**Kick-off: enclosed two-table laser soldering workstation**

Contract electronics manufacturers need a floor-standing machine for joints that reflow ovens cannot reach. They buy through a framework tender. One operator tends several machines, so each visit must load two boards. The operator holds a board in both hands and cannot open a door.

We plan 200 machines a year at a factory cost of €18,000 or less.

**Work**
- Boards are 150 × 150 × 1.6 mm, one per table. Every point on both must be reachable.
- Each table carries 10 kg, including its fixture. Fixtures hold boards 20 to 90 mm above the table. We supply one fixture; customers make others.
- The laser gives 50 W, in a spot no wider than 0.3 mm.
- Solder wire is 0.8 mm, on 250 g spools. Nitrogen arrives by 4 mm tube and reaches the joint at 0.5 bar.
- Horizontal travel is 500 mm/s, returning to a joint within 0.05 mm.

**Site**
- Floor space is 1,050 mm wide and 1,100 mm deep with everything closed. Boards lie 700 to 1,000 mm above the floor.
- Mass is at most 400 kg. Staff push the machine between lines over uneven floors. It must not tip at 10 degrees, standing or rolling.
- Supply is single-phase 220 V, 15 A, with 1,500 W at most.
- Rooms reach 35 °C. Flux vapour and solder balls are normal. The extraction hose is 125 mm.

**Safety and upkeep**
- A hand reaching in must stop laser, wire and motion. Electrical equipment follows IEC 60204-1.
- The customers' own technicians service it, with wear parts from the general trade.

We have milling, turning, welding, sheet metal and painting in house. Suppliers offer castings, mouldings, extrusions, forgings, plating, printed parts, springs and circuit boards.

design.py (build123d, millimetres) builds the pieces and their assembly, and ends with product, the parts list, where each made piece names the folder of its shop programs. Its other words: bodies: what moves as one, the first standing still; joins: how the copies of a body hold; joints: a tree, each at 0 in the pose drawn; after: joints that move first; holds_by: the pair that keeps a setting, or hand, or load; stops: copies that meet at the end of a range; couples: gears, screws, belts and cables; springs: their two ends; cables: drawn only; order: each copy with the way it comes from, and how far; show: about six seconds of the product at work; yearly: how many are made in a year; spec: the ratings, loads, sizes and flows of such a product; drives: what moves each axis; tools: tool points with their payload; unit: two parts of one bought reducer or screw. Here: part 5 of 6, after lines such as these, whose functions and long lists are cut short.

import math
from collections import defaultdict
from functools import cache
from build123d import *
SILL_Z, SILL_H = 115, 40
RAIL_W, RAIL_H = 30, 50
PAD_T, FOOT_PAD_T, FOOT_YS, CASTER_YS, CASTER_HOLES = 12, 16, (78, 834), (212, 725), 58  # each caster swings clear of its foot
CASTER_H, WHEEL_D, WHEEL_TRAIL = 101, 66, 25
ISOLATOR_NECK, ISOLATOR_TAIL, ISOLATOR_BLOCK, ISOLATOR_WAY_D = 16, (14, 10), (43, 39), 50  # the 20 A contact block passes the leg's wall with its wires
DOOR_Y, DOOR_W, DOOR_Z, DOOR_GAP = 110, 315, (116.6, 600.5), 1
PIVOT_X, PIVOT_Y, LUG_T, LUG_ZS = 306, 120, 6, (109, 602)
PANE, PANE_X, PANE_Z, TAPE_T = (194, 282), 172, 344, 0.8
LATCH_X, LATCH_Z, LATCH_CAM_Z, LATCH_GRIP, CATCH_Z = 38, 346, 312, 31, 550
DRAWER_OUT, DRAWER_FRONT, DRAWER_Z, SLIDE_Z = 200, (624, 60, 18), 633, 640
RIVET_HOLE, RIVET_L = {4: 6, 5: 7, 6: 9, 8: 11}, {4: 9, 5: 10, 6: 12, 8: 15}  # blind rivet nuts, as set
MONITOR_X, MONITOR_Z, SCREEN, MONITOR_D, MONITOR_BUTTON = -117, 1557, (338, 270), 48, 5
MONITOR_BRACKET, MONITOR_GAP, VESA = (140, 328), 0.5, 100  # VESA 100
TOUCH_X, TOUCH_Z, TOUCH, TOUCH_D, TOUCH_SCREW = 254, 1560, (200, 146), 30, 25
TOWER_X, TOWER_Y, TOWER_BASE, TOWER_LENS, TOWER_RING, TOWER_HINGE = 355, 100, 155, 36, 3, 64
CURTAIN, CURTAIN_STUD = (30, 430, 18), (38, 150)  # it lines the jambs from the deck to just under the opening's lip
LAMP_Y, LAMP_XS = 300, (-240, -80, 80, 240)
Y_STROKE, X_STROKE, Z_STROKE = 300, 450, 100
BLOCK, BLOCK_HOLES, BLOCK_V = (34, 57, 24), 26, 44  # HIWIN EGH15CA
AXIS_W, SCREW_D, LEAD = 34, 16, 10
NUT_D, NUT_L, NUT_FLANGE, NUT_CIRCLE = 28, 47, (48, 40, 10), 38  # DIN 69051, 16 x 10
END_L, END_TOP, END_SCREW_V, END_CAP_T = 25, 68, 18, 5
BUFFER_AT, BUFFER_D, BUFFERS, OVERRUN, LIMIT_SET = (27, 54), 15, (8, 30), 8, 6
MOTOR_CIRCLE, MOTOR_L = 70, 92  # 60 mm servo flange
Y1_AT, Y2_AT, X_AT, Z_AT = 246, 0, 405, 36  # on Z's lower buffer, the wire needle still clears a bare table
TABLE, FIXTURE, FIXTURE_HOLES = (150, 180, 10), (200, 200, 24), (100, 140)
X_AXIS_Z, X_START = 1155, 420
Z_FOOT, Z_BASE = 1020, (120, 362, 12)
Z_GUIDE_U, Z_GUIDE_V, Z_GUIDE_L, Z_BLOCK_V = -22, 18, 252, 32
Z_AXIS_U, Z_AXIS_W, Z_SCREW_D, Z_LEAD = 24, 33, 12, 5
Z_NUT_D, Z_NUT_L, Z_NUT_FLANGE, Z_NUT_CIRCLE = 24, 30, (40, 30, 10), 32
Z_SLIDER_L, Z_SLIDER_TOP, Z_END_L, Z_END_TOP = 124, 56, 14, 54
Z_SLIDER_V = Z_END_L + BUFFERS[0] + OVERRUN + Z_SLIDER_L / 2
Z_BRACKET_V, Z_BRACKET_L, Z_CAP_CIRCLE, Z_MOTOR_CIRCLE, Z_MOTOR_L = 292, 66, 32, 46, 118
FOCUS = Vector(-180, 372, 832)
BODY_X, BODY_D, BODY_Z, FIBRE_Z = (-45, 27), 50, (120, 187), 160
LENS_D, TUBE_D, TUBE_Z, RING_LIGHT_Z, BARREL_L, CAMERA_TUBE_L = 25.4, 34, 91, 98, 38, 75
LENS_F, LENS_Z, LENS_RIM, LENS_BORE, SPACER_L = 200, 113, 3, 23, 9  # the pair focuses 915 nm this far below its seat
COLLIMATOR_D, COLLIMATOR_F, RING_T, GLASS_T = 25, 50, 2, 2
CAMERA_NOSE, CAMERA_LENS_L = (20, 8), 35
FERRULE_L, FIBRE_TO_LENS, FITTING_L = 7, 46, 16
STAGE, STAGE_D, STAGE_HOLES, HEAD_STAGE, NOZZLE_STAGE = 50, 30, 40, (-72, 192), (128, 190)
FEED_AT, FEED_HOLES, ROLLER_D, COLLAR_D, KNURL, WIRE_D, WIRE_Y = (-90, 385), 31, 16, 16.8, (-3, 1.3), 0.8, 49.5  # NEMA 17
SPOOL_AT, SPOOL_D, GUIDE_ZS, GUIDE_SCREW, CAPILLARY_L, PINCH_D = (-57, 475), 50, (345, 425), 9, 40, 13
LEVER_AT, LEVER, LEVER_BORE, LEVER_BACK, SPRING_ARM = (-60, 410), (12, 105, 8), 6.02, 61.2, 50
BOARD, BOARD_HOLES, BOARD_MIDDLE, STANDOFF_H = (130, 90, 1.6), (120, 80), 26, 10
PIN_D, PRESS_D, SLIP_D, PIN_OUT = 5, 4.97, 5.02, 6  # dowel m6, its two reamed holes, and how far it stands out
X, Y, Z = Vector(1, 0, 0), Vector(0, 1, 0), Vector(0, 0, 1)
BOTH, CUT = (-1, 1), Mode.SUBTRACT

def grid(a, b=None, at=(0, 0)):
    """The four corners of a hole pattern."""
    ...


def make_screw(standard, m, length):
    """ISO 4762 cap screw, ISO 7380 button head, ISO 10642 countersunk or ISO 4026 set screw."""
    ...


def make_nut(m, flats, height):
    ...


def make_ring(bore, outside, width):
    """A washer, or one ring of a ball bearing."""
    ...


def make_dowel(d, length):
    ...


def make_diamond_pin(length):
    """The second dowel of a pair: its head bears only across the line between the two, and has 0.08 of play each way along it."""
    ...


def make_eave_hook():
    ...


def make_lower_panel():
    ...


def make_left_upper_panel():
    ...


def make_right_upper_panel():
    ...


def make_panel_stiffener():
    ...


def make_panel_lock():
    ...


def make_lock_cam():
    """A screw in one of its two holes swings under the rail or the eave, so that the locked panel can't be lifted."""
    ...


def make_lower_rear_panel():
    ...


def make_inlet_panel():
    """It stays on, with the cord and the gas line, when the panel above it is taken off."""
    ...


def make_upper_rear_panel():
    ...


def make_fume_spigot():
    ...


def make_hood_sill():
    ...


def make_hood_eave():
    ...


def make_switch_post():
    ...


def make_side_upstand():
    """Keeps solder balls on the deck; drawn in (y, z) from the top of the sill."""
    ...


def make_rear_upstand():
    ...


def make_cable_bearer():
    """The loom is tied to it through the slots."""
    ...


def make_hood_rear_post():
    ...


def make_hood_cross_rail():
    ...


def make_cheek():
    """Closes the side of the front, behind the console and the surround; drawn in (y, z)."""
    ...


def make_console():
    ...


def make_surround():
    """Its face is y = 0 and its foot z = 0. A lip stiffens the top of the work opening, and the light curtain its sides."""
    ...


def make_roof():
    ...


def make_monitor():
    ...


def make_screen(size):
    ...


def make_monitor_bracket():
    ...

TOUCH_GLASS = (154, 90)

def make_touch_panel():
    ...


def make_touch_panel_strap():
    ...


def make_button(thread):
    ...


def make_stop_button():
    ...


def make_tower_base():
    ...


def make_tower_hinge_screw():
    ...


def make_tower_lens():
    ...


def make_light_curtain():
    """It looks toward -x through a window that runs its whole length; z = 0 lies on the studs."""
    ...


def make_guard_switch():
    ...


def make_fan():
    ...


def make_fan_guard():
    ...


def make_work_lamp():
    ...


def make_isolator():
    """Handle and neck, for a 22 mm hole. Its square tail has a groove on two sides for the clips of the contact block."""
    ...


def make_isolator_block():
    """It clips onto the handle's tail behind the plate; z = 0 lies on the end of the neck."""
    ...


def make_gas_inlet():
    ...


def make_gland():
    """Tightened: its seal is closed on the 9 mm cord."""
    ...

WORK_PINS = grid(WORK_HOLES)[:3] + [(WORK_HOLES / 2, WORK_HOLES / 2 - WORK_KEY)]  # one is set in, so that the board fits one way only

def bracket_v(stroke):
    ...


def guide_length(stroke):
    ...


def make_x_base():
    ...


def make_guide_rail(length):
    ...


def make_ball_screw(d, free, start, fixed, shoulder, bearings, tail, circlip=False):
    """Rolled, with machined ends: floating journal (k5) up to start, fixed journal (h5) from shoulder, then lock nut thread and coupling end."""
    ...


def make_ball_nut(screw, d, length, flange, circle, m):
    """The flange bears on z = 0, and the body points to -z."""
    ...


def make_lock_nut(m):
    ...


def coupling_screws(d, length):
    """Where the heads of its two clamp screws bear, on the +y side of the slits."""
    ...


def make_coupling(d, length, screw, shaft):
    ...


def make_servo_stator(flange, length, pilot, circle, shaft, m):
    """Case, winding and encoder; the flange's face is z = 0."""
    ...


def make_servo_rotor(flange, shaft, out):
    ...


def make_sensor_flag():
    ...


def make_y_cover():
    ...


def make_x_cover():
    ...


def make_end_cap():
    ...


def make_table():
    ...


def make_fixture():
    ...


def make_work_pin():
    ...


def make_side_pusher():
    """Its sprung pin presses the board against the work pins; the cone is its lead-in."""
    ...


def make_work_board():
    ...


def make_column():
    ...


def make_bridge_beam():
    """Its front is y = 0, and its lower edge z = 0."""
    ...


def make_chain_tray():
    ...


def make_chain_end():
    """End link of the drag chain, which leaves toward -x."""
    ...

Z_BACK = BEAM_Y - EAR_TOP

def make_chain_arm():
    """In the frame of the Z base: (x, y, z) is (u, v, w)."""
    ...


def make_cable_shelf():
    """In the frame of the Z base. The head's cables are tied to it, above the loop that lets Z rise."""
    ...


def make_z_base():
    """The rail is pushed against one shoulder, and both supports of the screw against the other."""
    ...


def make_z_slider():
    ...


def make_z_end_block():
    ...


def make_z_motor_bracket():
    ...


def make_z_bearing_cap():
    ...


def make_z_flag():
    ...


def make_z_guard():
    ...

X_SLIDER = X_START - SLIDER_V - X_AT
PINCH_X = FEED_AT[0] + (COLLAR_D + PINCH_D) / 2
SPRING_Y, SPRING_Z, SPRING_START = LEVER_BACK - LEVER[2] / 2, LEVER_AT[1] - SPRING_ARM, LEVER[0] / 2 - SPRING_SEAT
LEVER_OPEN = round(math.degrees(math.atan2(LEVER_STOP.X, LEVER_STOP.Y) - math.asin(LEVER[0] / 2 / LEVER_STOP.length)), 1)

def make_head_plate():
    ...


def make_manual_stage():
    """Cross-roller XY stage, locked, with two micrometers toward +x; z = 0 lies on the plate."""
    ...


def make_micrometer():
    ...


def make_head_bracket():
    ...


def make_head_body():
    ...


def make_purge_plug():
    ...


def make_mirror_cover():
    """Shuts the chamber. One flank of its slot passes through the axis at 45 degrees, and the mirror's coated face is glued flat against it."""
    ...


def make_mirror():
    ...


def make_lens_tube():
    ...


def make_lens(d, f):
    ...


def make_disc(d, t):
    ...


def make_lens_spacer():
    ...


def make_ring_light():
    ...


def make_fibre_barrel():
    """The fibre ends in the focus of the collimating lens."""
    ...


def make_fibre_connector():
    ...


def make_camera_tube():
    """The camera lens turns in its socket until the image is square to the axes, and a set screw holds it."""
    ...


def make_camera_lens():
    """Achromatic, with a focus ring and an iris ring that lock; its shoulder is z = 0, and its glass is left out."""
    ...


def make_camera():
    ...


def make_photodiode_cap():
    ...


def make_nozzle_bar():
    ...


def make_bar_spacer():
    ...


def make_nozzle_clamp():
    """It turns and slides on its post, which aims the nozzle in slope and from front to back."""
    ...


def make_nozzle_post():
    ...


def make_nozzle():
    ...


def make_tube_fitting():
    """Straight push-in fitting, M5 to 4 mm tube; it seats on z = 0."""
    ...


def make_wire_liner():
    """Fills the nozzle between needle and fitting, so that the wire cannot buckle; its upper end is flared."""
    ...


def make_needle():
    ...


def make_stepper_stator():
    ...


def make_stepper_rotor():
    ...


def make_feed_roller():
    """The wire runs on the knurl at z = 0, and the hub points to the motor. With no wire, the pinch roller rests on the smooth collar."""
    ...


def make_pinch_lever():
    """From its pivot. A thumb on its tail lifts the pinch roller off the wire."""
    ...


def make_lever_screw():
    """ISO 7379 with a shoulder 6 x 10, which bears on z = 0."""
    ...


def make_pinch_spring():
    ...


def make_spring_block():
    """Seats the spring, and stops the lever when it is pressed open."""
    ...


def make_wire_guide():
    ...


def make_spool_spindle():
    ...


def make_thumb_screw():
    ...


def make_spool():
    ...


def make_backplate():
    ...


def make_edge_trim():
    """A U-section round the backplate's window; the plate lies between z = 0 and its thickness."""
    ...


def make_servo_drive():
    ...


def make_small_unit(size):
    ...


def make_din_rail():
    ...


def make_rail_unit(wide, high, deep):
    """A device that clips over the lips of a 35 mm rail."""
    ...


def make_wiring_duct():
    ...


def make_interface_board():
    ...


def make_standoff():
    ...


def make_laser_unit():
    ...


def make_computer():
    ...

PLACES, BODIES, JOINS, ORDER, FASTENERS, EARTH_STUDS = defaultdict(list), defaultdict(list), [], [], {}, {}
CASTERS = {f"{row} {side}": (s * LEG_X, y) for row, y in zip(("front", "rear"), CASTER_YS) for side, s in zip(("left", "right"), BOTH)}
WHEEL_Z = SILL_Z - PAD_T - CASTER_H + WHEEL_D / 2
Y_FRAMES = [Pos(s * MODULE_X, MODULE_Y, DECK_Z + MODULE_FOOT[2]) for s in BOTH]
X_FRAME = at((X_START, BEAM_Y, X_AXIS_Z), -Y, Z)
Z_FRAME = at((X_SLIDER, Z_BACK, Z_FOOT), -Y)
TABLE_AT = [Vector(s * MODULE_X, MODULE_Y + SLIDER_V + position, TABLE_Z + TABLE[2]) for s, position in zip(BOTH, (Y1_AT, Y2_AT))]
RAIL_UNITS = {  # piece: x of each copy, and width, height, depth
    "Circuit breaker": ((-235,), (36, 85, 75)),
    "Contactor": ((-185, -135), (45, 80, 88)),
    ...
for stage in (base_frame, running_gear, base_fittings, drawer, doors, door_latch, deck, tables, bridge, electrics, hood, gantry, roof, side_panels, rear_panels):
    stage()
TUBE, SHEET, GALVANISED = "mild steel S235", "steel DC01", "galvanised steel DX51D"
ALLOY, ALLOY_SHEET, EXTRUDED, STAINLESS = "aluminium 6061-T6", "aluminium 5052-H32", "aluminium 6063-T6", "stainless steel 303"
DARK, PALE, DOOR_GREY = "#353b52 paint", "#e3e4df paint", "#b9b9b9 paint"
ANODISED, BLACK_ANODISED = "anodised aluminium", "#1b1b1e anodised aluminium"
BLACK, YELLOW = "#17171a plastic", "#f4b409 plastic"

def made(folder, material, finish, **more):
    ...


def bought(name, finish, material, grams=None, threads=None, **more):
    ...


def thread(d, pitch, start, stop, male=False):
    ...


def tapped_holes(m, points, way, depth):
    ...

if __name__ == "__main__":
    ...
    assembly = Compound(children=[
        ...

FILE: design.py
        *[where * make_servo_stator(60, MOTOR_L, 50, MOTOR_CIRCLE, 14, 5) for where in PLACES["Servo 200 W stator"]],  # Servo 200 W stator
        *[where * make_servo_rotor(60, 14, 30) for where in PLACES["Servo 200 W rotor"]],  # Servo 200 W rotor
        *[where * make_screw("ISO4762", 3, 10) for where in PLACES["Cap screw M3x10"]],  # Cap screw M3x10
        *[where * make_screw("ISO4762", 5, 60) for where in PLACES["Cap screw M5x60"]],  # Cap screw M5x60
        *[where * make_dowel(4, 14) for where in PLACES["Dowel 4x14"]],  # Dowel 4x14
        *[where * make_dowel(PIN_D, 16) for where in PLACES["Dowel 5x16"]],  # Dowel 5x16
        *[where * make_diamond_pin(16) for where in PLACES["Diamond pin 5x16"]],  # Diamond pin 5x16
        *[where * make_dowel(PIN_D, 24) for where in PLACES["Dowel 5x24"]],  # Dowel 5x24
        *[where * make_diamond_pin(24) for where in PLACES["Diamond pin 5x24"]],  # Diamond pin 5x24
        *[where * make_end_cap() for where in PLACES["End cap"]],  # End cap
        *[where * make_sensor_flag() for where in PLACES["Sensor flag"]],  # Sensor flag
        *[where * make_screw("ISO7380", 3, 6) for where in PLACES["Button screw M3x6"]],  # Button screw M3x6
        *[where * make_y_cover() for where in PLACES["Y cover"]],  # Y cover
        *[where * make_screw("ISO7380", 4, 8) for where in PLACES["Button screw M4x8"]],  # Button screw M4x8
        *[where * make_table() for where in PLACES["Table"]],  # Table
        *[where * make_fixture() for where in PLACES["Fixture"]],  # Fixture
        *[where * make_screw("ISO4762", 6, 25) for where in PLACES["Cap screw M6x25"]],  # Cap screw M6x25
        *[where * make_work_pin() for where in PLACES["Work pin"]],  # Work pin
        *[where * make_side_pusher() for where in PLACES["Side pusher"]],  # Side pusher
        *[where * make_work_board() for where in PLACES["Work board"]],  # Work board
        *[where * make_column() for where in PLACES["Column"]],  # Column
        *[where * make_screw("ISO4762", 10, 35) for where in PLACES["Cap screw M10x35"]],  # Cap screw M10x35
        *[where * make_bridge_beam() for where in PLACES["Bridge beam"]],  # Bridge beam
        *[where * make_screw("ISO4762", 8, 30) for where in PLACES["Cap screw M8x30"]],  # Cap screw M8x30
        *[where * make_x_base() for where in PLACES["X base"]],  # X base
        *[where * make_guide_rail(guide_length(X_STROKE)) for where in PLACES["X profile rail 15"]],  # X profile rail 15
        *[where * make_ball_screw(SCREW_D, 10, END_L - 4, 12, bracket_v(X_STROKE) + 2, 16, bracket_v(X_STROKE) + 45, circlip=True) for where in PLACES["X ball screw"]],  # X ball screw
        *[where * make_ball_nut(SCREW_D, NUT_D, NUT_L, NUT_FLANGE, NUT_CIRCLE, 5) for where in PLACES["X ball nut"]],  # X ball nut
        *[where * make_x_cover() for where in PLACES["X cover"]],  # X cover
        *[where * make_screw("ISO4762", 5, 25) for where in PLACES["Cap screw M5x25"]],  # Cap screw M5x25
        *[where * make_chain_tray() for where in PLACES["Chain tray"]],  # Chain tray
        *[where * make_screw("ISO7380", 5, 10) for where in PLACES["Button screw M5x10"]],  # Button screw M5x10
        *[where * make_chain_end() for where in PLACES["Chain end"]],  # Chain end
        *[where * make_z_base() for where in PLACES["Z base"]],  # Z base
        *[where * make_guide_rail(Z_GUIDE_L) for where in PLACES["Z profile rail 15"]],  # Z profile rail 15
        *[where * make_z_slider() for where in PLACES["Z slider"]],  # Z slider
        *[where * make_ball_screw(Z_SCREW_D, 6, Z_END_L - 3, 8, Z_BRACKET_V + 2, 14, Z_BRACKET_V + 39) for where in PLACES["Z ball screw"]],  # Z ball screw
        *[where * make_ball_nut(Z_SCREW_D, Z_NUT_D, Z_NUT_L, Z_NUT_FLANGE, Z_NUT_CIRCLE, 4) for where in PLACES["Z ball nut"]],  # Z ball nut
        *[where * make_screw("ISO4762", 4, 20) for where in PLACES["Cap screw M4x20"]],  # Cap screw M4x20
        *[where * make_z_flag() for where in PLACES["Z flag"]],  # Z flag
        *[where * make_z_end_block() for where in PLACES["Z end block"]],  # Z end block
        *[where * make_ring(6, 10.2, 6) for where in PLACES["Bearing 626 inner ring"]],  # Bearing 626 inner ring
        *[where * make_ring(10.8, 19, 6) for where in PLACES["Bearing 626 outer ring"]],  # Bearing 626 outer ring
        *[where * make_z_motor_bracket() for where in PLACES["Z motor bracket"]],  # Z motor bracket
        *[where * make_ring(8, 12.5, 7) for where in PLACES["Bearing 708 inner ring"]],  # Bearing 708 inner ring
        *[where * make_ring(13.1, 22, 7) for where in PLACES["Bearing 708 outer ring"]],  # Bearing 708 outer ring
        *[where * make_z_bearing_cap() for where in PLACES["Z bearing cap"]],  # Z bearing cap
        *[where * make_screw("ISO4762", 3, 12) for where in PLACES["Cap screw M3x12"]],  # Cap screw M3x12
        *[where * make_lock_nut(8) for where in PLACES["Lock nut M8"]],  # Lock nut M8
        *[where * make_coupling(25, 28, 6, 8) for where in PLACES["Coupling 25"]],  # Coupling 25
        *[where * make_servo_stator(40, Z_MOTOR_L, 30, Z_MOTOR_CIRCLE, 8, 4) for where in PLACES["Servo 100 W stator"]],  # Servo 100 W stator
        *[where * make_servo_rotor(40, 8, 25) for where in PLACES["Servo 100 W rotor"]],  # Servo 100 W rotor
        *[where * make_screw("ISO4762", 4, 12) for where in PLACES["Cap screw M4x12"]],  # Cap screw M4x12
        *[where * make_screw("ISO4762", 5, 45) for where in PLACES["Cap screw M5x45"]],  # Cap screw M5x45
        *[where * make_z_guard() for where in PLACES["Z guard"]],  # Z guard
        *[where * make_chain_arm() for where in PLACES["Chain arm"]],  # Chain arm
        *[where * make_cable_shelf() for where in PLACES["Cable shelf"]],  # Cable shelf
        *[where * make_head_plate() for where in PLACES["Head plate"]],  # Head plate
        *[where * make_manual_stage() for where in PLACES["Manual stage"]],  # Manual stage
        *[where * make_micrometer() for where in PLACES["Micrometer"]],  # Micrometer
        *[where * make_screw("ISO4762", 4, 10) for where in PLACES["Cap screw M4x10"]],  # Cap screw M4x10
        *[where * make_head_body() for where in PLACES["Head body"]],  # Head body
        *[where * make_purge_plug() for where in PLACES["Purge plug"]],  # Purge plug
        *[where * make_mirror_cover() for where in PLACES["Mirror cover"]],  # Mirror cover
        *[where * make_mirror() for where in PLACES["Dichroic mirror"]],  # Dichroic mirror
        *[where * make_lens_tube() for where in PLACES["Lens tube"]],  # Lens tube
        *[where * make_lens(LENS_D, LENS_F) for where in PLACES["Focusing lens"]],  # Focusing lens
        *[where * make_lens_spacer() for where in PLACES["Lens spacer"]],  # Lens spacer
        *[where * make_disc(LENS_D, GLASS_T) for where in PLACES["Cover glass"]],  # Cover glass
        *[where * make_ring(LENS_BORE, 27, RING_T) for where in PLACES["Retaining ring"]],  # Retaining ring
        *[where * make_ring_light() for where in PLACES["Ring light"]],  # Ring light
        *[where * make_screw("ISO4026", 3, 16) for where in PLACES["Set screw M3x16"]],  # Set screw M3x16
        *[where * make_camera_tube() for where in PLACES["Camera tube"]],  # Camera tube
        *[where * make_disc(12.7, 2) for where in PLACES["Camera filter"]],  # Camera filter
        *[where * make_camera_lens() for where in PLACES["Camera lens"]],  # Camera lens
        *[where * make_camera() for where in PLACES["Camera"]],  # Camera
        *[where * make_photodiode_cap() for where in PLACES["Photodiode cap"]],  # Photodiode cap
        *[where * make_disc(5.4, 4) for where in PLACES["Photodiode"]],  # Photodiode
        *[where * make_head_bracket() for where in PLACES["Head bracket"]],  # Head bracket
        *[where * make_screw("ISO4762", 5, 14) for where in PLACES["Cap screw M5x14"]],  # Cap screw M5x14
        *[where * make_screw("ISO4762", 4, 14) for where in PLACES["Cap screw M4x14"]],  # Cap screw M4x14
        *[where * make_bar_spacer() for where in PLACES["Bar spacer"]],  # Bar spacer
        *[where * make_nozzle_bar() for where in PLACES["Nozzle bar"]],  # Nozzle bar
        *[where * make_nozzle_post() for where in PLACES["Nozzle post"]],  # Nozzle post
        *[where * make_nozzle_clamp() for where in PLACES["Nozzle clamp"]],  # Nozzle clamp
        *[where * make_nozzle() for where in PLACES["Nozzle"]],  # Nozzle
        *[where * make_screw("ISO4026", 4, 6) for where in PLACES["Set screw M4x6"]],  # Set screw M4x6
        *[where * make_needle() for where in PLACES["Wire needle"]],  # Wire needle
        *[where * make_wire_liner() for where in PLACES["Wire liner"]],  # Wire liner
        *[where * make_tube_fitting() for where in PLACES["Tube fitting"]],  # Tube fitting
        *[where * make_screw("ISO4762", 4, 45) for where in PLACES["Cap screw M4x45"]],  # Cap screw M4x45
        *[where * make_fibre_barrel() for where in PLACES["Fibre barrel"]],  # Fibre barrel
        *[where * make_lens(COLLIMATOR_D, COLLIMATOR_F) for where in PLACES["Collimating lens"]],  # Collimating lens
        *[where * make_fibre_connector() for where in PLACES["Fibre connector"]],  # Fibre connector
        *[where * make_stepper_stator() for where in PLACES["Feed stepper stator"]],  # Feed stepper stator
        *[where * make_stepper_rotor() for where in PLACES["Feed stepper rotor"]],  # Feed stepper rotor
        *[where * make_screw("ISO7380", 3, 12) for where in PLACES["Button screw M3x12"]],  # Button screw M3x12
        *[where * make_feed_roller() for where in PLACES["Feed roller"]],  # Feed roller
        *[where * make_pinch_lever() for where in PLACES["Pinch lever"]],  # Pinch lever
        *[where * make_lever_screw() for where in PLACES["Lever screw"]],  # Lever screw
        *[where * make_ring(6.4, 12, 1.6) for where in PLACES["Lever washer"]],  # Lever washer
        *[where * make_pinch_spring() for where in PLACES["Pinch spring"]],  # Pinch spring
        *[where * make_spring_block() for where in PLACES["Spring block"]],  # Spring block
        *[where * make_screw("ISO4026", 3, 5) for where in PLACES["Set screw M3x5"]],  # Set screw M3x5
        *[where * make_ring(4, 6.9, 5) for where in PLACES["Bearing 624 inner ring"]],  # Bearing 624 inner ring
        *[where * make_ring(7.5, 13, 5) for where in PLACES["Bearing 624 outer ring"]],  # Bearing 624 outer ring
        *[where * make_wire_guide() for where in PLACES["Wire guide"]],  # Wire guide
        *[where * make_ring(1.1, 2, CAPILLARY_L) for where in PLACES["Wire capillary"]],  # Wire capillary
        *[where * make_screw("ISO4762", 3, 25) for where in PLACES["Cap screw M3x25"]],  # Cap screw M3x25
        *[where * make_spool_spindle() for where in PLACES["Spool spindle"]],  # Spool spindle
        *[where * make_screw("ISO7380", 6, 16) for where in PLACES["Button screw M6x16"]],  # Button screw M6x16
        *[where * make_spool() for where in PLACES["Solder spool"]],  # Solder spool
        *[where * make_thumb_screw() for where in PLACES["Thumb screw"]],  # Thumb screw
        *[where * make_laser_unit() for where in PLACES["Laser unit"]],  # Laser unit
        *[where * make_computer() for where in PLACES["Computer"]],  # Computer
        *[where * make_screw("ISO7380", 5, 12) for where in PLACES["Button screw M5x12 with thread lock"]],  # Button screw M5x12 with thread lock
        *[where * make_backplate() for where in PLACES["Backplate"]],  # Backplate
        *[where * make_edge_trim() for where in PLACES["Edge trim"]],  # Edge trim
        *[where * make_servo_drive() for where in PLACES["Servo drive"]],  # Servo drive
        *[where * make_small_unit((34, 96, 70)) for where in PLACES["Stepper drive"]],  # Stepper drive
        *[where * make_small_unit((52, 92, 45)) for where in PLACES["Mains filter"]],  # Mains filter
        *[where * make_small_unit((28, 80, 35)) for where in PLACES["Gas valve"]],  # Gas valve
        *[where * make_wiring_duct() for where in PLACES["Wiring duct"]],  # Wiring duct
        *[where * make_din_rail() for where in PLACES["DIN rail"]],  # DIN rail
        *[where * make_rail_unit(*RAIL_UNITS["Circuit breaker"][1]) for where in PLACES["Circuit breaker"]],  # Circuit breaker
        *[where * make_rail_unit(*RAIL_UNITS["Contactor"][1]) for where in PLACES["Contactor"]],  # Contactor
        *[where * make_rail_unit(*RAIL_UNITS["Safety relay"][1]) for where in PLACES["Safety relay"]],  # Safety relay
        *[where * make_rail_unit(*RAIL_UNITS["Curtain relay"][1]) for where in PLACES["Curtain relay"]],  # Curtain relay
        *[where * make_rail_unit(*RAIL_UNITS["Power supply"][1]) for where in PLACES["Power supply"]],  # Power supply
        *[where * make_rail_unit(*RAIL_UNITS["Terminal strip"][1]) for where in PLACES["Terminal strip"]],  # Terminal strip
        *[where * make_standoff() for where in PLACES["Standoff"]],  # Standoff
        *[where * make_interface_board() for where in PLACES["Interface board"]],  # Interface board
        *[where * make_nut(6, 10, 5.2) for where in PLACES["Nut M6"]],  # Nut M6
        *[where * make_screw("ISO7380", 5, 16) for where in PLACES["Button screw M5x16"]],  # Button screw M5x16
        *[where * make_hood_sill() for where in PLACES["Hood sill"]],  # Hood sill
        *[where * make_hood_rear_post() for where in PLACES["Hood rear post"]],  # Hood rear post
        *[where * make_hood_eave() for where in PLACES["Hood eave"]],  # Hood eave
        *[where * make_hood_cross_rail() for where in PLACES["Hood cross rail"]],  # Hood cross rail
        *[where * make_cheek() for where in PLACES["Cheek"]],  # Cheek
        *[where * make_switch_post() for where in PLACES["Switch post"]],  # Switch post
        *[where * make_surround() for where in PLACES["Surround"]],  # Surround
        *[where * make_console() for where in PLACES["Console"]],  # Console
        *[where * make_side_upstand() for where in PLACES["Side upstand"]],  # Side upstand
        *[where * make_rear_upstand() for where in PLACES["Rear upstand"]],  # Rear upstand
        *[where * make_cable_bearer() for where in PLACES["Cable bearer"]],  # Cable bearer
        *[where * make_eave_hook() for where in PLACES["Eave hook"]],  # Eave hook
        *[where * make_ring(6.4, 10, RAIL_H) for where in PLACES["Hood sleeve"]],  # Hood sleeve
        *[where * make_monitor_bracket() for where in PLACES["Monitor bracket"]],  # Monitor bracket
        *[where * make_monitor() for where in PLACES["Monitor"]],  # Monitor
        *[where * make_screen((SCREEN[0] + 4, SCREEN[1] + 4)) for where in PLACES["Monitor screen"]],  # Monitor screen
        *[where * make_disc(5, 1.3) for where in PLACES["Monitor button"]],  # Monitor button
        *[where * make_screw("ISO7380", 4, 10) for where in PLACES["Button screw M4x10"]],  # Button screw M4x10
        *[where * make_touch_panel() for where in PLACES["Touch panel"]],  # Touch panel

        *[where * make_screen(TOUCH_GLASS) for where in PLACES["Touch glass"]],  # Touch glass
        *[where * make_touch_panel_strap() for where in PLACES["Touch panel strap"]],  # Touch panel strap
        *[where * make_button(12) for where in PLACES["Function button"]],  # Function button
        *[where * make_nut(12, 14, 3) for where in PLACES["Panel nut M12"]],  # Panel nut M12
        *[where * make_button(19) for where in PLACES["Power button"]],  # Power button
        *[where * make_ring(22.3, 52, 1) for where in PLACES["Stop disc"]],  # Stop disc
        *[where * make_stop_button() for where in PLACES["Emergency stop button"]],  # Emergency stop button
        *[where * make_nut(22, 27, 5) for where in PLACES["Panel nut M22"]],  # Panel nut M22
        *[where * make_light_curtain() for where in PLACES["Light curtain sender"]],  # Light curtain sender
        *[where * make_guard_switch() for where in PLACES["Guard switch"]],  # Guard switch
        *[where * make_screw("ISO4762", 4, 25) for where in PLACES["Cap screw M4x25"]],  # Cap screw M4x25
        *[where * make_light_curtain() for where in PLACES["Light curtain receiver"]],  # Light curtain receiver
        *[where * make_screw("ISO4762", 6, 65) for where in PLACES["Cap screw M6x65"]],  # Cap screw M6x65
        *[where * make_roof() for where in PLACES["Roof"]],  # Roof
        *[where * make_tower_base() for where in PLACES["Tower base"]],  # Tower base
        *[where * make_tower_hinge_screw() for where in PLACES["Tower hinge screw"]],  # Tower hinge screw
        *[where * make_tower_lens() for where in PLACES["Tower lens green"]],  # Tower lens green
        *[where * make_tower_lens() for where in PLACES["Tower lens amber"]],  # Tower lens amber
        *[where * make_tower_lens() for where in PLACES["Tower lens red"]],  # Tower lens red
        *[where * make_ring(44, 50, TOWER_RING) for where in PLACES["Tower ring"]],  # Tower ring
        *[where * make_nut(20, 24, 5) for where in PLACES["Panel nut M20"]],  # Panel nut M20
        *[where * make_fan() for where in PLACES["Fan"]],  # Fan
        *[where * make_fan_guard() for where in PLACES["Fan guard"]],  # Fan guard
        *[where * make_screw("ISO7380", 4, 35) for where in PLACES["Button screw M4x35 with thread lock"]],  # Button screw M4x35 with thread lock
        *[where * make_work_lamp() for where in PLACES["Work lamp"]],  # Work lamp
        *[where * make_lower_panel() for where in PLACES["Lower panel"]],  # Lower panel
        *[where * make_panel_lock() for where in PLACES["Panel lock clockwise"]],  # Panel lock clockwise
        *[where * make_panel_lock() for where in PLACES["Panel lock anticlockwise"]],  # Panel lock anticlockwise
        *[where * make_nut(18, 22, 4) for where in PLACES["Panel nut M18"]],  # Panel nut M18
        *[where * make_lock_cam() for where in PLACES["Lock cam"]],  # Lock cam
        *[where * make_screw("ISO4762", 5, 12) for where in PLACES["Cap screw M5x12 with thread lock"]],  # Cap screw M5x12 with thread lock
        *[where * make_left_upper_panel() for where in PLACES["Left upper panel"]],  # Left upper panel
        *[where * make_panel_stiffener() for where in PLACES["Panel stiffener"]],  # Panel stiffener
        *[where * make_right_upper_panel() for where in PLACES["Right upper panel"]],  # Right upper panel
        *[where * make_inlet_panel() for where in PLACES["Inlet panel"]],  # Inlet panel
        *[where * make_lower_rear_panel() for where in PLACES["Lower rear panel"]],  # Lower rear panel
        *[where * make_isolator() for where in PLACES["Main switch"]],  # Main switch
        *[where * make_isolator_block() for where in PLACES["Main switch block"]],  # Main switch block
        *[where * make_gland() for where in PLACES["Mains gland"]],  # Mains gland
        *[where * make_gas_inlet() for where in PLACES["Gas inlet"]],  # Gas inlet
        *[where * make_upper_rear_panel() for where in PLACES["Upper rear panel"]],  # Upper rear panel
        *[where * make_fume_spigot() for where in PLACES["Fume spigot"]],  # Fume spigot
    ])

product = {
    "name": "Enclosed laser soldering robot",
    "yearly": 200,
    "pieces": {
        "Sill": made("sill", TUBE, DARK),
        "Sill cap": made("sill_cap", TUBE, DARK),
        "Foot pad": made("foot_pad", TUBE, DARK),
        "Caster pad": made("caster_pad", TUBE, DARK),
        "Floor bearer": made("floor_bearer", TUBE, DARK),
        "Left leg": made("left_leg", TUBE, DARK),
        "Right leg": made("right_leg", TUBE, DARK),
        "Rear leg": made("rear_leg", TUBE, DARK),
        "Side rail": made("side_rail", TUBE, DARK),
        "Deck bearer": made("deck_bearer", TUBE, DARK),
        "Rear rail": made("rear_rail", TUBE, DARK),
        "Jamb": made("jamb", TUBE, DARK),
        "Slide bearer": made("slide_bearer", TUBE, DARK),
        "Hinge lug": made("hinge_lug", TUBE, DARK),
        "Apron": made("apron", TUBE, DARK),
        "Door post": made("door_post", TUBE, DARK),
        "Rail hook": made("rail_hook", TUBE, DARK),
        "Weld stud": bought("weld stud M4x12 with 12 mm flange", "copper", "steel", threads=[thread(4, 0.7, (0, 0, 1), (0, 0, 12), True)]),
        "Toothed washer M4": bought("toothed lock washer M4, DIN 6798", "zinc steel", "steel"),
        "Earth terminal M4": bought("earth ring terminal M4", "tin", "copper"),
        "Nut M4": {"bought": "ISO4032 M4"},
        "Rivet nut M6": bought("blind rivet nut M6, flush head", "zinc steel", "steel", threads=tapped_holes(6, [(0, 0, 0)], -Z, RIVET_L[6])),
        "Rivet nut M5": bought("blind rivet nut M5, flush head", "zinc steel", "steel", threads=tapped_holes(5, [(0, 0, 0)], -Z, RIVET_L[5])),
        "Rivet nut M8": bought("blind rivet nut M8, flush head", "zinc steel", "steel", threads=tapped_holes(8, [(0, 0, 0)], -Z, RIVET_L[8])),
        "Rivet nut M4": bought("blind rivet nut M4, flush head", "zinc steel", "steel", threads=tapped_holes(4, [(0, 0, 0)], -Z, RIVET_L[4])),
        "Leg grommet": bought("cable grommet 25 mm for 3 mm plate", "black rubber", "rubber EPDM", 3),
        "Service grommet": bought("cable grommet 32 mm for 3 mm plate", "black rubber", "rubber EPDM", 4),
        "Caster plate": bought("swivel caster 66 mm, 150 kg", "#b9b48f paint", "steel", 150),
        "Caster": bought("swivel caster 66 mm, 150 kg", "#b9b48f paint", "steel", 270),
        "Caster wheel": bought("swivel caster 66 mm, 150 kg", BLACK, "PA6", 80),
        "Brake caster plate": bought("swivel caster 66 mm with brake, 150 kg", "#b9b48f paint", "steel", 150),
        "Brake caster": bought("swivel caster 66 mm with brake, 150 kg", "#b9b48f paint", "steel", 330),
        "Brake caster wheel": bought("swivel caster 66 mm with brake, 150 kg", BLACK, "PA6", 80),
        "Levelling foot": bought("levelling foot M16 x 100, 76 mm", "chrome", "steel", 480, [thread(16, 2, (0, 0, 58), (0, 0, 140), True)]),
        "Foot rubber": bought("levelling foot M16 x 100, 76 mm", "#e39a17 plastic", "PA6", 50),
        "Nut M16": {"bought": "ISO4032 M16"},
        "Start disc": bought("legend disc 70 mm for 19 mm button", YELLOW, "ABS", 4),
        "Start button": bought("push button 19 mm, two closing contacts, 24 V 2 A", "stainless steel", "stainless steel", 22, [thread(19, 1, (0, 0, 0), (0, 0, -16), True)]),
        "Panel nut M19": bought("panel nut M19x1", "nickel", "brass", threads=[thread(19, 1, (0, 0, 0), (0, 0, 3))]),
        "Isolator plate": made("isolator_plate", SHEET, PALE),
        "Port plate": made("port_plate", SHEET, PALE),
        "Port socket": bought("panel socket M16, 4 pins, 24 V 3 A", "#55565c plastic", "PA6", 14, [thread(16, 1, (0, 0, 0), (0, 0, -14), True)]),
        "Panel nut M16": bought("panel nut M16x1", "nickel", "brass", threads=[thread(16, 1, (0, 0, 0), (0, 0, 3))]),
        "Floor plate": made("floor_plate", GALVANISED, "zinc steel"),
        "Slide channel": bought("ball bearing drawer slide 35 x 300", "blackened steel", "steel", 190),
        "Slide runner": bought("ball bearing drawer slide 35 x 300", "blackened steel", "steel", 110),
        "Drawer tray": made("drawer_tray", SHEET, DARK),
        "Drawer front": made("drawer_front", SHEET, DARK),
        "Drawer back": made("drawer_back", SHEET, DARK),
        "Drawer handle": bought("flush pull 110 x 40, snap-in", "#e4e4ee plastic", "ABS", 15),
        "Keyboard": bought("wireless keyboard", "#3c3a40 plastic", "ABS", 480),
        "Mouse": bought("wireless mouse", BLACK, "ABS", 85),
        "Door catch": bought("pot magnet 12 mm with M4 stud", "nickel", "steel", 16, [thread(4, 0.7, (0, 0, 0), (0, 0, -8), True)]),
        "Left door": made("left_door", SHEET, DOOR_GREY),
        "Pane tape": bought("double-sided foam tape 10 x 0.8", "black rubber", "foam"),
        "Door pane": made("door_pane", "acrylic", "#060d16 plastic"),
        "Door washer": {"bought": "NYLON M8"},
        "Pivot screw": bought("shoulder screw DIN 923 M5 x 4 with thread lock", "zinc steel", "steel", threads=[thread(5, 0.8, (0, 0, 0), (0, 0, -7), True)]),
        "Right door": made("right_door", SHEET, DOOR_GREY),
        "Latch body": bought("flush cabinet latch 118 x 30, snap-in", BLACK, "PA6", 45),
        "Latch spindle": bought("flush cabinet latch 118 x 30, snap-in", "chrome", "zinc", 35, [thread(5, 0.8, (0, 0, -LATCH_GRIP - 2.5), (0, 0, 7.5 - LATCH_GRIP))]),
        "Latch tongue": made("latch_tongue", TUBE, "zinc steel"),
        "Deck shim": bought("shim washer 9 x 24, 1 mm nominal, from a set in steps of 0.05", "steel", "steel"),
        "Deck": made("deck", TUBE, "nickel"),
        "Grommet": bought("cable grommet 50 mm for 14 mm plate", "black rubber", "rubber EPDM", 15),
        "Earth terminal M6": bought("earth ring terminal M6", "tin", "copper"),
        "Toothed washer M6": bought("toothed lock washer M6, DIN 6798", "zinc steel", "steel"),
        "Module foot": made("module_foot", ALLOY, ANODISED),
        "Y base": made("y_base", EXTRUDED, ANODISED),
        "Slot sensor": bought("slot photo sensor 5 mm, 24 V, home and limit switch", BLACK, "PBT", 4),
        "Y profile rail 15": bought(f"HIWIN EGR15U profile rail, 15 mm, {guide_length(Y_STROKE)} long", "steel", "steel", round(1.23 * guide_length(Y_STROKE))),
        "Guide block 15": bought("HIWIN EGH15CA guide block for 15 mm profile rail", "steel", "steel", 150, tapped_holes(4, [(*p, BLOCK[2]) for p in grid(BLOCK_HOLES)], -Z, 6)),
        "Slider": made("slider", ALLOY, ANODISED),
        "Y ball screw": bought(f"HIWIN ball screw 16 x 10 lead, C5, {bracket_v(Y_STROKE) + 36:.0f} long, preloaded nut", "steel", "steel", 810, [thread(12, 1, (0, 0, bracket_v(Y_STROKE) + 18), (0, 0, bracket_v(Y_STROKE) + 31), True)]),
        "Y ball nut": bought(f"HIWIN ball screw 16 x 10 lead, C5, {bracket_v(Y_STROKE) + 36:.0f} long, preloaded nut", "steel", "steel", 240),
        "End block": made("end_block", ALLOY, ANODISED),
        "Short buffer": bought(f"urethane buffer {BUFFER_D} x {BUFFERS[0]} with M4 stud", "#c9a23a plastic", "TPU", 4, [thread(4, 0.7, (0, 0, 0), (0, 0, -6), True)]),
        "Bearing 6000 inner ring": {"bought": "BEARING 6000"},
        "Bearing 6000 outer ring": {"bought": "BEARING 6000"},
        "Circlip": bought("circlip DIN 471 10x1", "blackened steel", "spring steel", flexible=True),
        "Motor bracket": made("motor_bracket", ALLOY, BLACK_ANODISED),
        "Bearing 7001 inner ring": bought("angular contact ball bearing 7001, 12 x 28 x 8", "steel", "steel", 7),
        "Bearing 7001 outer ring": bought("angular contact ball bearing 7001, 12 x 28 x 8", "steel", "steel", 15),
        "Bearing cap": made("bearing_cap", ALLOY, ANODISED),
        "Long buffer": bought(f"urethane buffer {BUFFER_D} x {BUFFERS[1]} with M4 stud", "#c9a23a plastic", "TPU", 9, [thread(4, 0.7, (0, 0, 0), (0, 0, -6), True)]),
        "Lock nut M12": bought("bearing lock nut M12x1, self-locking", "blackened steel", "steel", threads=[thread(12, 1, (0, 0, 0), (0, 0, 12))]),
        "Coupling 32": bought("clamping disc coupling 32 x 35, bores 10 and 14", "aluminium", "aluminium", 55, tapped_holes(3, [(x, -0.5, z) for x, _, z in coupling_screws(32, 35)], -Y, 8)),
        "Servo 200 W stator": bought("AC servo motor 200 W, 230 V, 0.64 N m, 3000 rpm, 17 bit encoder", "#1d1d20 paint", "aluminium", 720),
        "Servo 200 W rotor": bought("AC servo motor 200 W, 230 V, 0.64 N m, 3000 rpm, 17 bit encoder", "steel", "steel", 280),
        "Dowel 4x14": {"bought": "ISO2338 4x14"},
        "Dowel 5x16": {"bought": "ISO2338 5x16"},
        "Diamond pin 5x16": bought("diamond locating pin 5 m6 x 16, head f7, hardened", "steel", "steel"),
        "Dowel 5x24": {"bought": "ISO2338 5x24"},
        "Diamond pin 5x24": bought("diamond locating pin 5 m6 x 24, head f7, hardened", "steel", "steel"),
        "End cap": made("end_cap", ALLOY, "#7d1428 anodised aluminium"),
        "Sensor flag": made("sensor_flag", SHEET, "zinc steel"),
        "Y cover": made("y_cover", ALLOY_SHEET, ANODISED),
        "Table": made("table", ALLOY, BLACK_ANODISED),
        "Fixture": made("fixture", ALLOY, BLACK_ANODISED, threads=tapped_holes(5, [(*p, FIXTURE[2]) for p in WORK_PINS], -Z, 10)),
        "Work pin": made("work_pin", STAINLESS, "stainless steel", threads=[thread(5, 0.8, (0, 0, -2), (0, 0, -8), True)]),
        "Side pusher": bought("spring side thrust pin M12, pin 6 mm, 10 N", "zinc steel", "steel", 22, [thread(12, 1.75, (0, 0, 0), (0, 0, -12), True)]),
        "Work board": bought("circuit board to be soldered, 150 x 150", "#6f8a3c plastic", "FR4", 65, prop=True),
        "Column": made("column", ALLOY, ANODISED),
        "Bridge beam": made("bridge_beam", ALLOY, BLACK_ANODISED),
        "X base": made("x_base", EXTRUDED, ANODISED),
        "X profile rail 15": bought(f"HIWIN EGR15U profile rail, 15 mm, {guide_length(X_STROKE)} long", "steel", "steel", round(1.23 * guide_length(X_STROKE))),
        "X ball screw": bought(f"HIWIN ball screw 16 x 10 lead, C5, {bracket_v(X_STROKE) + 36:.0f} long, preloaded nut", "steel", "steel", 1030, [thread(12, 1, (0, 0, bracket_v(X_STROKE) + 18), (0, 0, bracket_v(X_STROKE) + 31), True)]),
        "X ball nut": bought(f"HIWIN ball screw 16 x 10 lead, C5, {bracket_v(X_STROKE) + 36:.0f} long, preloaded nut", "steel", "steel", 240),
        "X cover": made("x_cover", ALLOY_SHEET, ANODISED),
        "Chain tray": made("chain_tray", SHEET, "zinc steel"),
        "Chain end": bought("drag chain end bracket 28 x 31", BLACK, "PA6", 18),
        "Z base": made("z_base", ALLOY, ANODISED),
        "Z profile rail 15": bought(f"HIWIN EGR15U profile rail, 15 mm, {Z_GUIDE_L} long", "steel", "steel", round(1.23 * Z_GUIDE_L)),
        "Z slider": made("z_slider", ALLOY, ANODISED),
        "Z ball screw": bought(f"HIWIN ball screw 12 x 5 lead, C5, {Z_BRACKET_V + 38} long, preloaded nut", "steel", "steel", 255, [thread(8, 1, (0, 0, Z_BRACKET_V + 16), (0, 0, Z_BRACKET_V + 27), True)]),
        "Z ball nut": bought(f"HIWIN ball screw 12 x 5 lead, C5, {Z_BRACKET_V + 38} long, preloaded nut", "steel", "steel", 140),
        "Z flag": made("z_flag", SHEET, "zinc steel"),
        "Z end block": made("z_end_block", ALLOY, ANODISED),
        "Bearing 626 inner ring": {"bought": "BEARING 626"},
        "Bearing 626 outer ring": {"bought": "BEARING 626"},
        "Z motor bracket": made("z_motor_bracket", ALLOY, BLACK_ANODISED),
        "Bearing 708 inner ring": bought("angular contact ball bearing 708, 8 x 22 x 7", "steel", "steel", 4),
        "Bearing 708 outer ring": bought("angular contact ball bearing 708, 8 x 22 x 7", "steel", "steel", 8),
        "Z bearing cap": made("z_bearing_cap", ALLOY, ANODISED),
        "Lock nut M8": bought("bearing lock nut M8x1, self-locking", "blackened steel", "steel", threads=[thread(8, 1, (0, 0, 0), (0, 0, 10))]),
        "Coupling 25": bought("clamping disc coupling 25 x 28, bores 6 and 8", "aluminium", "aluminium", 28, tapped_holes(3, [(x, -0.5, z) for x, _, z in coupling_screws(25, 28)], -Y, 8)),
        "Servo 100 W stator": bought("AC servo motor 100 W, 230 V, 0.32 N m, 3000 rpm, 17 bit encoder, spring-applied 24 V brake 0.32 N m", "#1d1d20 paint", "aluminium", 580),
        "Servo 100 W rotor": bought("AC servo motor 100 W, 230 V, 0.32 N m, 3000 rpm, 17 bit encoder, spring-applied 24 V brake 0.32 N m", "steel", "steel", 120),
        "Z guard": made("z_guard", ALLOY_SHEET, ANODISED),
        "Chain arm": made("chain_arm", TUBE, "zinc steel"),
        "Cable shelf": made("cable_shelf", SHEET, "zinc steel"),
        "Head plate": made("head_plate", ALLOY, ANODISED),
        "Manual stage": bought("manual XY stage 50 x 50, with micrometers and locks", BLACK_ANODISED, "aluminium", 210, tapped_holes(4, [(*p, 0) for p in grid(STAGE_HOLES)], Z, 8) + tapped_holes(4, [(*p, STAGE_D) for p in grid(STAGE_HOLES)], -Z, 9)),
        "Micrometer": bought("manual XY stage 50 x 50, with micrometers and locks", "chrome", "steel", 20),
        "Head body": made("head_body", ALLOY, BLACK_ANODISED, threads=[thread(28, 1, (0, 0, BODY_Z[0]), (0, 0, BODY_Z[0] + 10)), thread(14, 1, (0, 0, BODY_Z[1]), (0, 0, BODY_Z[1] - 10)), thread(28, 1, (BODY_X[0], 0, FIBRE_Z), (BODY_X[0] + 10, 0, FIBRE_Z)), thread(12, 1, (BODY_X[1], 0, FIBRE_Z), (BODY_X[1] - 10, 0, FIBRE_Z))]),
        "Purge plug": bought("knurled thumb screw DIN 464 M5x10", "stainless steel", "stainless steel", threads=[thread(5, 0.8, (0, 0, 0), (0, 0, -10), True)]),
        "Mirror cover": made("mirror_cover", ALLOY, BLACK_ANODISED),
        "Dichroic mirror": bought("dichroic mirror 33 x 31 x 3, reflects 915 nm at 45 degrees", "clear", "glass"),
        "Lens tube": made("lens_tube", ALLOY, BLACK_ANODISED, threads=[thread(28, 1, (0, 0, 2), (0, 0, 8), True)]),
        "Focusing lens": bought("plano-convex lens 25.4 mm, f 200, coated", "clear", "glass"),
        "Lens spacer": made("lens_spacer", ALLOY, BLACK_ANODISED),
        "Cover glass": bought("protective window 25.4 x 2, coated", "clear", "glass"),
        "Retaining ring": bought("lens retaining ring M27x0.5", BLACK_ANODISED, "aluminium", threads=[thread(27, 0.5, (0, 0, 0), (0, 0, RING_T), True)]),
        "Ring light": bought("red LED ring light 70 mm, 24 V 3 W", BLACK_ANODISED, "aluminium", 70, [thread(3, 0.5, (0, -35, 8.5), (0, -17, 8.5))]),
        "Camera tube": made("camera_tube", ALLOY, BLACK_ANODISED, threads=[thread(14, 1, (0, 0, -2), (0, 0, -8), True)]),
        "Camera filter": bought("short-pass filter 12.7 x 2", "clear", "glass"),
        "Camera lens": bought("machine vision lens f 50, C-mount, 20 mm nose, with locking focus and iris", BLACK_ANODISED, "aluminium", 55, [thread(25.4, 0.794, (0, 0, CAMERA_LENS_L), (0, 0, CAMERA_LENS_L + 4), True)]),
        "Camera": bought("CCD camera 29 x 29, C-mount, USB, 5 V 3 W", "#1d1d20 paint", "aluminium", 70, [thread(25.4, 0.794, (0, 0, 0), (0, 0, 7))]),
        "Photodiode cap": made("photodiode_cap", ALLOY, "#c8283c anodised aluminium", threads=[thread(12, 1, (0, 0, -2), (0, 0, -8), True)]),
        "Photodiode": bought("monitor photodiode, TO-18", "gold", "steel", 1),
        "Head bracket": made("head_bracket", ALLOY, BLACK_ANODISED),
        "Bar spacer": made("bar_spacer", ALLOY, ANODISED),
        "Nozzle bar": made("nozzle_bar", ALLOY, ANODISED),
        "Nozzle post": bought("round standoff 8 h9 x 30, tapped M4", "stainless steel", "stainless steel", threads=tapped_holes(4, [(0, 0, 0)], Z, 10)),
        "Nozzle clamp": made("nozzle_clamp", ALLOY, ANODISED),
        "Nozzle": made("nozzle", STAINLESS, "stainless steel"),
        "Wire needle": bought("solder wire needle for 0.8 mm wire, M5", "stainless steel", "stainless steel", 4, [thread(5, 0.8, (0, 0, 0), (0, 0, 6), True)]),
        "Wire liner": bought("PTFE liner 4 x 1.2, cut to length", "#f2f2ee plastic", "PTFE", 2),
        "Tube fitting": bought("push-in fitting M5 for 4 mm tube", "nickel", "brass", 4, [thread(5, 0.8, (0, 0, 0), (0, 0, -5), True)]),
        "Fibre barrel": made("fibre_barrel", ALLOY, BLACK_ANODISED, threads=[thread(28, 1, (0, 0, -2), (0, 0, -8), True)]),
        "Collimating lens": bought("aspheric lens 25 mm, f 50, NA 0.23, coated", "clear", "glass"),
        "Fibre connector": bought("SMA-905 receptacle with the plug of the 105 um laser fibre, rated for a 50 mm bend radius", "stainless steel", "stainless steel", 12, [thread(6.35, 0.706, (0, 0, 0), (0, 0, -FERRULE_L), True)]),
        "Feed stepper stator": bought("NEMA 17 stepper motor with encoder, 24 V 1.2 A, 0.36 N m", "#1d1d20 paint", "steel", 220, tapped_holes(3, [(*p, 0) for p in grid(FEED_HOLES)], -Z, 5.5)),
        "Feed stepper rotor": bought("NEMA 17 stepper motor with encoder, 24 V 1.2 A, 0.36 N m", "steel", "steel", 70),
        "Feed roller": made("feed_roller", STAINLESS, "stainless steel"),
        "Pinch lever": made("pinch_lever", ALLOY, ANODISED),
        "Lever screw": bought("shoulder screw ISO 7379 6 x 10, M5, with thread lock", "blackened steel", "steel", threads=[thread(5, 0.8, (0, 0, 0), (0, 0, -9.5), True)]),
        "Lever washer": {"bought": "NYLON M6"},
        "Pinch spring": made("pinch_spring", "spring steel", "zinc steel"),
        "Spring block": made("spring_block", ALLOY, ANODISED),
        "Bearing 624 inner ring": {"bought": "BEARING 624"},
        "Bearing 624 outer ring": {"bought": "BEARING 624"},
        "Wire guide": made("wire_guide", ALLOY, ANODISED),
        "Wire capillary": bought("stainless capillary tube 2 x 1.1, cut to length", "stainless steel", "stainless steel"),
        "Spool spindle": made("spool_spindle", ALLOY, ANODISED),
        "Solder spool": bought("spool of 0.8 mm solder wire, 250 g", "#a9adb2 plastic", "PS", 265),
        "Thumb screw": bought("knurled thumb screw DIN 653 M6x10", "zinc steel", "steel", threads=[thread(6, 1, (0, 0, 0), (0, 0, -10), True)]),
        "Laser unit": bought("fibre-coupled diode laser unit, 915 nm, 50 W out, air-cooled with fan, 230 V 300 W", "#1d1d20 paint", "steel", 15000),
        "Computer": bought("industrial PC with motion card and fan, 230 V 200 W", "#2a2b30 paint", "steel", 8500),
        "Backplate": made("backplate", GALVANISED, "zinc steel"),
        "Edge trim": bought("edge trim for 3 mm sheet, cut to length", "black rubber", "rubber EPDM", 10),
        "Servo drive": bought("servo drive 230 V 200 W, 1.6 A, 5.8 A peak, with safe torque off", "#3a3d44 plastic", "PC", 800),
        "Stepper drive": bought("stepper drive 24 V 2 A", "#1d1d20 paint", "aluminium", 220),
        "Mains filter": bought("mains filter 230 V 16 A", "tin", "steel", 280),
        "Gas valve": bought("solenoid valve for nitrogen, 24 V 2 W, 4 mm push-in", "aluminium", "aluminium", 120),
        "Wiring duct": bought("slotted wiring duct 34 x 50", "#8e9296 plastic", "PVC", 140),
        "DIN rail": bought("top-hat rail TS 35 x 7.5", "zinc steel", "steel", 190),
        "Circuit breaker": bought("circuit breaker, 2 poles, 230 V 10 A, clips on a 35 mm rail", "#e8e8e4 plastic", "PA6", 220),
        "Contactor": bought("contactor, 3 poles, 230 V 12 A, coil 24 V with diode, clips on a 35 mm rail", "#5c6068 plastic", "PA6", 340),
        "Safety relay": bought("safety relay, two channels, manual reset, 24 V, clips on a 35 mm rail", "#f4c409 plastic", "PA6", 190),
        "Curtain relay": bought("safety relay for a light curtain, two channels, instant and delayed contacts, manual reset, 24 V, clips on a 35 mm rail", "#f4c409 plastic", "PA6", 190),
        "Power supply": bought("power supply 230 V to 24 V 5 A, 120 W, with fuse, clips on a 35 mm rail", "#aeb2b6 plastic", "PA6", 600),
        "Terminal strip": bought("terminal blocks 2.5 mm2, 24 A, 30 ways, clips on a 35 mm rail", "#8e9296 plastic", "PA6", 260),
        "Standoff": bought("hexagon standoff M3 x 10", "brass", "brass", threads=[thread(3, 0.5, (0, 0, 0), (0, 0, -5), True), thread(3, 0.5, (0, 0, STANDOFF_H), (0, 0, 3))]),
        "Interface board": made("interface_board", "FR4", "#1c6b38 plastic"),
        "Nut M6": {"bought": "ISO4032 M6"},
        "Hood sill": made("hood_sill", TUBE, DARK),
        "Hood rear post": made("hood_rear_post", TUBE, DARK),
        "Hood eave": made("hood_eave", TUBE, DARK),
        "Hood cross rail": made("hood_cross_rail", TUBE, DARK),
        "Cheek": made("cheek", SHEET, DARK),
        "Switch post": made("switch_post", TUBE, DARK),
        "Surround": made("surround", SHEET, DARK),
        "Console": made("console", SHEET, DARK),
        "Side upstand": made("side_upstand", SHEET, DARK),
        "Rear upstand": made("rear_upstand", SHEET, DARK),
        "Cable bearer": made("cable_bearer", TUBE, DARK),
        "Eave hook": made("eave_hook", TUBE, DARK),
        "Hood sleeve": bought("spacer sleeve 10 x 6.4 x 50", "zinc steel", "steel"),
        "Monitor bracket": made("monitor_bracket", SHEET, DARK),
        "Monitor": bought("17 inch monitor 230 V 20 W, VESA 100", BLACK, "ABS", 2400, tapped_holes(4, [(*p, -MONITOR_D) for p in grid(VESA)], Z, 10)),
        "Monitor screen": bought("17 inch monitor 230 V 20 W, VESA 100", "#6f9be8 plastic", "glass", 350),
        "Monitor button": bought("17 inch monitor 230 V 20 W, VESA 100", "#e8e8ee plastic", "ABS"),
        "Touch panel": bought("7 inch touch panel 24 V 8 W", "#b4b3c4 plastic", "ABS", 520, tapped_holes(4, [(s * TOUCH_SCREW, 0, -TOUCH_D) for s in BOTH], Z, 10)),
        "Touch glass": bought("7 inch touch panel 24 V 8 W", "#8aa6ee plastic", "glass", 50),
        "Touch panel strap": made("touch_panel_strap", SHEET, DARK),
        "Function button": bought("push button 12 mm, 24 V 1 A", "#23242e plastic", "PC", 7, [thread(12, 1, (0, 0, 0), (0, 0, -16), True)]),
        "Panel nut M12": bought("panel nut M12x1", "nickel", "brass", threads=[thread(12, 1, (0, 0, 0), (0, 0, 3))]),
        "Power button": bought("lit push button 19 mm, two closing contacts, 24 V 2 A", "#dfe6f5 plastic", "PC", 18, [thread(19, 1, (0, 0, 0), (0, 0, -16), True)]),
        "Stop disc": bought("legend disc 52 mm for 22 mm button", YELLOW, "ABS", 2),
        "Emergency stop button": bought("emergency stop button 22 mm, two opening contacts, 24 V 3 A", "#c8141e plastic", "PC", 55, [thread(22, 1.5, (0, 0, 0), (0, 0, -18), True)]),
        "Panel nut M22": bought("panel nut M22x1.5", "nickel", "brass", threads=[thread(22, 1.5, (0, 0, 0), (0, 0, 5))]),
        "Light curtain sender": bought(f"safety light curtain sender, {CURTAIN[1]} mm, 14 mm resolution, no blind zone, 24 V 2 W", "#26262a paint", "aluminium", 300),
        "Guard switch": bought("inductive safety switch, two channels, 24 V", "#c8141e plastic", "PBT", 60),
        "Light curtain receiver": bought(f"safety light curtain receiver, {CURTAIN[1]} mm, 14 mm resolution, no blind zone, 24 V 2 W", "#26262a paint", "aluminium", 300),
        "Roof": made("roof", SHEET, DARK),
        "Tower base": bought("signal tower 50 mm, three lamps, 24 V 4 W, folding foot", "#ecebe0 plastic", "ABS", 190, [thread(20, 1.5, (0, 0, 0), (0, 0, -14), True)]),
        "Tower hinge screw": bought("signal tower 50 mm, three lamps, 24 V 4 W, folding foot", "blackened steel", "steel", 5),
        "Tower lens green": bought("signal tower 50 mm, three lamps, 24 V 4 W, folding foot", "#2fc23c plastic", "PC", 35),
        "Tower lens amber": bought("signal tower 50 mm, three lamps, 24 V 4 W, folding foot", "#ff9d0a plastic", "PC", 35),
        "Tower lens red": bought("signal tower 50 mm, three lamps, 24 V 4 W, folding foot", "#ee1420 plastic", "PC", 35),
        "Tower ring": bought("signal tower 50 mm, three lamps, 24 V 4 W, folding foot", "#ecebe0 plastic", "ABS", 2),
        "Panel nut M20": bought("panel nut M20x1.5", "nickel", "brass", threads=[thread(20, 1.5, (0, 0, 0), (0, 0, 5))]),
        "Fan": bought("fan 120 x 25, 24 V 4 W", BLACK, "PBT", 160),
        "Fan guard": bought("finger guard for a 120 mm fan", "chrome", "steel", 35),
        "Work lamp": bought("LED machine lamp 24 V 10 W", "#f4f4f0 plastic", "PC", 300, tapped_holes(4, [(x, 0, 0) for x in LAMP_XS], -Z, 10)),
        "Lower panel": made("lower_panel", SHEET, PALE),
        "Panel lock clockwise": bought("quarter-turn cam lock, 50 mm grip, opens clockwise", "chrome", "zinc", 70, [thread(18, 1, (0, 0, 0), (0, 0, -14), True), thread(5, 0.8, (0, 0, -52.5), (0, 0, -42.5))]),
        "Panel lock anticlockwise": bought("quarter-turn cam lock, 50 mm grip, opens anticlockwise", "chrome", "zinc", 70, [thread(18, 1, (0, 0, 0), (0, 0, -14), True), thread(5, 0.8, (0, 0, -52.5), (0, 0, -42.5))]),
        "Panel nut M18": bought("panel nut M18x1", "nickel", "brass", threads=[thread(18, 1, (0, 0, 0), (0, 0, 4))]),
        "Lock cam": made("lock_cam", TUBE, "zinc steel"),
        "Left upper panel": made("left_upper_panel", SHEET, PALE),
        "Panel stiffener": made("panel_stiffener", SHEET, PALE),
        "Right upper panel": made("right_upper_panel", SHEET, PALE),
        "Inlet panel": made("inlet_panel", SHEET, PALE),
        "Lower rear panel": made("lower_rear_panel", SHEET, PALE),
        "Main switch": bought("rotary isolator switch 2 poles, 230 V 20 A", "#c8141e plastic", "PA6", 35, [thread(22, 1.5, (0, 0, 0), (0, 0, -ISOLATOR_NECK), True)]),
        "Main switch block": bought(f"contact block of the isolator switch, 2 poles, 230 V 20 A, {ISOLATOR_BLOCK[0]} mm, clips on", "#5c6068 plastic", "PA6", 75),
        "Mains gland": bought("cable gland M20 with strain relief", BLACK, "PA6", 12, [thread(20, 1.5, (0, 0, 0), (0, 0, -10), True)]),
        "Gas inlet": bought("bulkhead push-in fitting 4 mm, M12x1", "nickel", "brass", 14, [thread(12, 1, (0, 0, 0), (0, 0, -12), True)]),
        "Upper rear panel": made("upper_rear_panel", SHEET, PALE),
        "Fume spigot": bought("duct spigot 125 mm with square flange", "zinc steel", "steel", 190),
        **{name: {"bought": f"{standard} M{m}x{length}", "finish": "zinc steel"} for name, (standard, m, length) in FASTENERS.items()},
    },
    "bodies": {"frame": BODIES["frame"], **BODIES},
    "joins": JOINS,
    "joints": [
        {"name": "Y1", "type": "slide", "on": "frame", "moves": "Y1", "at": TABLE_AT[0], "axis": Y, "range": [-OVERRUN - Y1_AT, Y_STROKE + OVERRUN - Y1_AT]},
        {"name": "Y2", "type": "slide", "on": "frame", "moves": "Y2", "at": TABLE_AT[1], "axis": Y, "range": [-OVERRUN - Y2_AT, Y_STROKE + OVERRUN - Y2_AT]},
        {"name": "X", "type": "slide", "on": "frame", "moves": "X", "at": [X_SLIDER, Z_BACK, X_AXIS_Z], "axis": X, "range": [X_AT - X_STROKE - OVERRUN, X_AT + OVERRUN]},
        {"name": "Z", "type": "slide", "on": "X", "moves": "Z", "at": [X_SLIDER, Z_BACK - Z_SLIDER_TOP, Z_FOOT + Z_SLIDER_V + Z_AT], "axis": Z, "range": [-OVERRUN - Z_AT, Z_STROKE + OVERRUN - Z_AT]},
        *[{"name": f"{axis} screw", "type": "hinge", "on": on, "moves": f"{axis} screw", "at": (frame * Pos(u, 0, w)).position, "axis": way}
          for axis, on, frame, u, w, way in (("Y1", "frame", Y_FRAMES[0], 0, AXIS_W, Y), ("Y2", "frame", Y_FRAMES[1], 0, AXIS_W, Y), ("X", "frame", X_FRAME, 0, AXIS_W, X), ("Z", "X", Z_FRAME, Z_AXIS_U, Z_AXIS_W, Z))],
        {"name": "wire feed", "type": "hinge", "on": "Z", "moves": "feed roller", "at": FOCUS + (FEED_AT[0], WIRE_Y, FEED_AT[1]), "axis": Y},
        {"name": "pinch lever", "type": "hinge", "on": "Z", "moves": "pinch lever", "at": FOCUS + (LEVER_AT[0], SPRING_Y, LEVER_AT[1]), "axis": [0, -1, 0], "range": [0, LEVER_OPEN]},
        {"name": "pinch roller", "type": "hinge", "on": "pinch lever", "moves": "pinch roller", "at": FOCUS + (PINCH_X, WIRE_Y, FEED_AT[1]), "axis": Y},
        {"name": "spool", "type": "hinge", "on": "Z", "moves": "spool", "at": FOCUS + (SPOOL_AT[0], WIRE_Y, SPOOL_AT[1]), "axis": Y},
        {"name": "drawer", "type": "slide", "on": "frame", "moves": "drawer", "at": [0, 0, SLIDE_Z], "axis": [0, 1, 0], "range": [0, DRAWER_OUT]},
        {"name": "left door", "type": "hinge", "on": "frame", "moves": "left door", "at": [-PIVOT_X, PIVOT_Y, PANE_Z], "axis": [0, 0, -1], "range": [0, 92], "after": {"latch": 90, "right door": 90}, "holds_by": ["Door catch-1", "Left door-1"]},
        {"name": "right door", "type": "hinge", "on": "frame", "moves": "right door", "at": [PIVOT_X, PIVOT_Y, PANE_Z], "axis": [0, 0, 1], "range": [0, 92], "after": {"latch": 90}, "holds_by": ["Latch tongue-1", "Door post-1"]},
        {"name": "latch", "type": "hinge", "on": "right door", "moves": "latch", "at": [LATCH_X, DOOR_Y, LATCH_CAM_Z], "axis": [0, 1, 0], "holds_by": ["Latch spindle-1", "Latch body-1"]},
        *[{"name": f"{name} caster", "type": "hinge", "on": "frame", "moves": f"{name} caster", "at": [x, y, SILL_Z - PAD_T - 15], "axis": Z} for name, (x, y) in CASTERS.items()],
        *[{"name": f"{name} wheel", "type": "hinge", "on": f"{name} caster", "moves": f"{name} wheel", "at": [x + WHEEL_TRAIL, y, WHEEL_Z], "axis": Y} for name, (x, y) in CASTERS.items()],
    ],

    "stops": [
        *[{"joint": axis, "at": way * (travel - position), "between": [slider, f"{buffer} buffer-{k + 1}"]}
          for k, (axis, slider, way, stroke, position) in enumerate((("Y1", "Slider-1", 1, Y_STROKE, Y1_AT), ("Y2", "Slider-2", 1, Y_STROKE, Y2_AT), ("X", "Slider-3", -1, X_STROKE, X_AT), ("Z", "Z slider-1", 1, Z_STROKE, Z_AT)))
          for buffer, travel in (("Short", -OVERRUN), ("Long", stroke + OVERRUN))],
        {"joint": "pinch lever", "at": 0, "between": ["Bearing 624 outer ring-1", "Feed roller-1"]},
        {"joint": "pinch lever", "at": LEVER_OPEN, "between": ["Pinch lever-1", "Spring block-1"]},
    ],
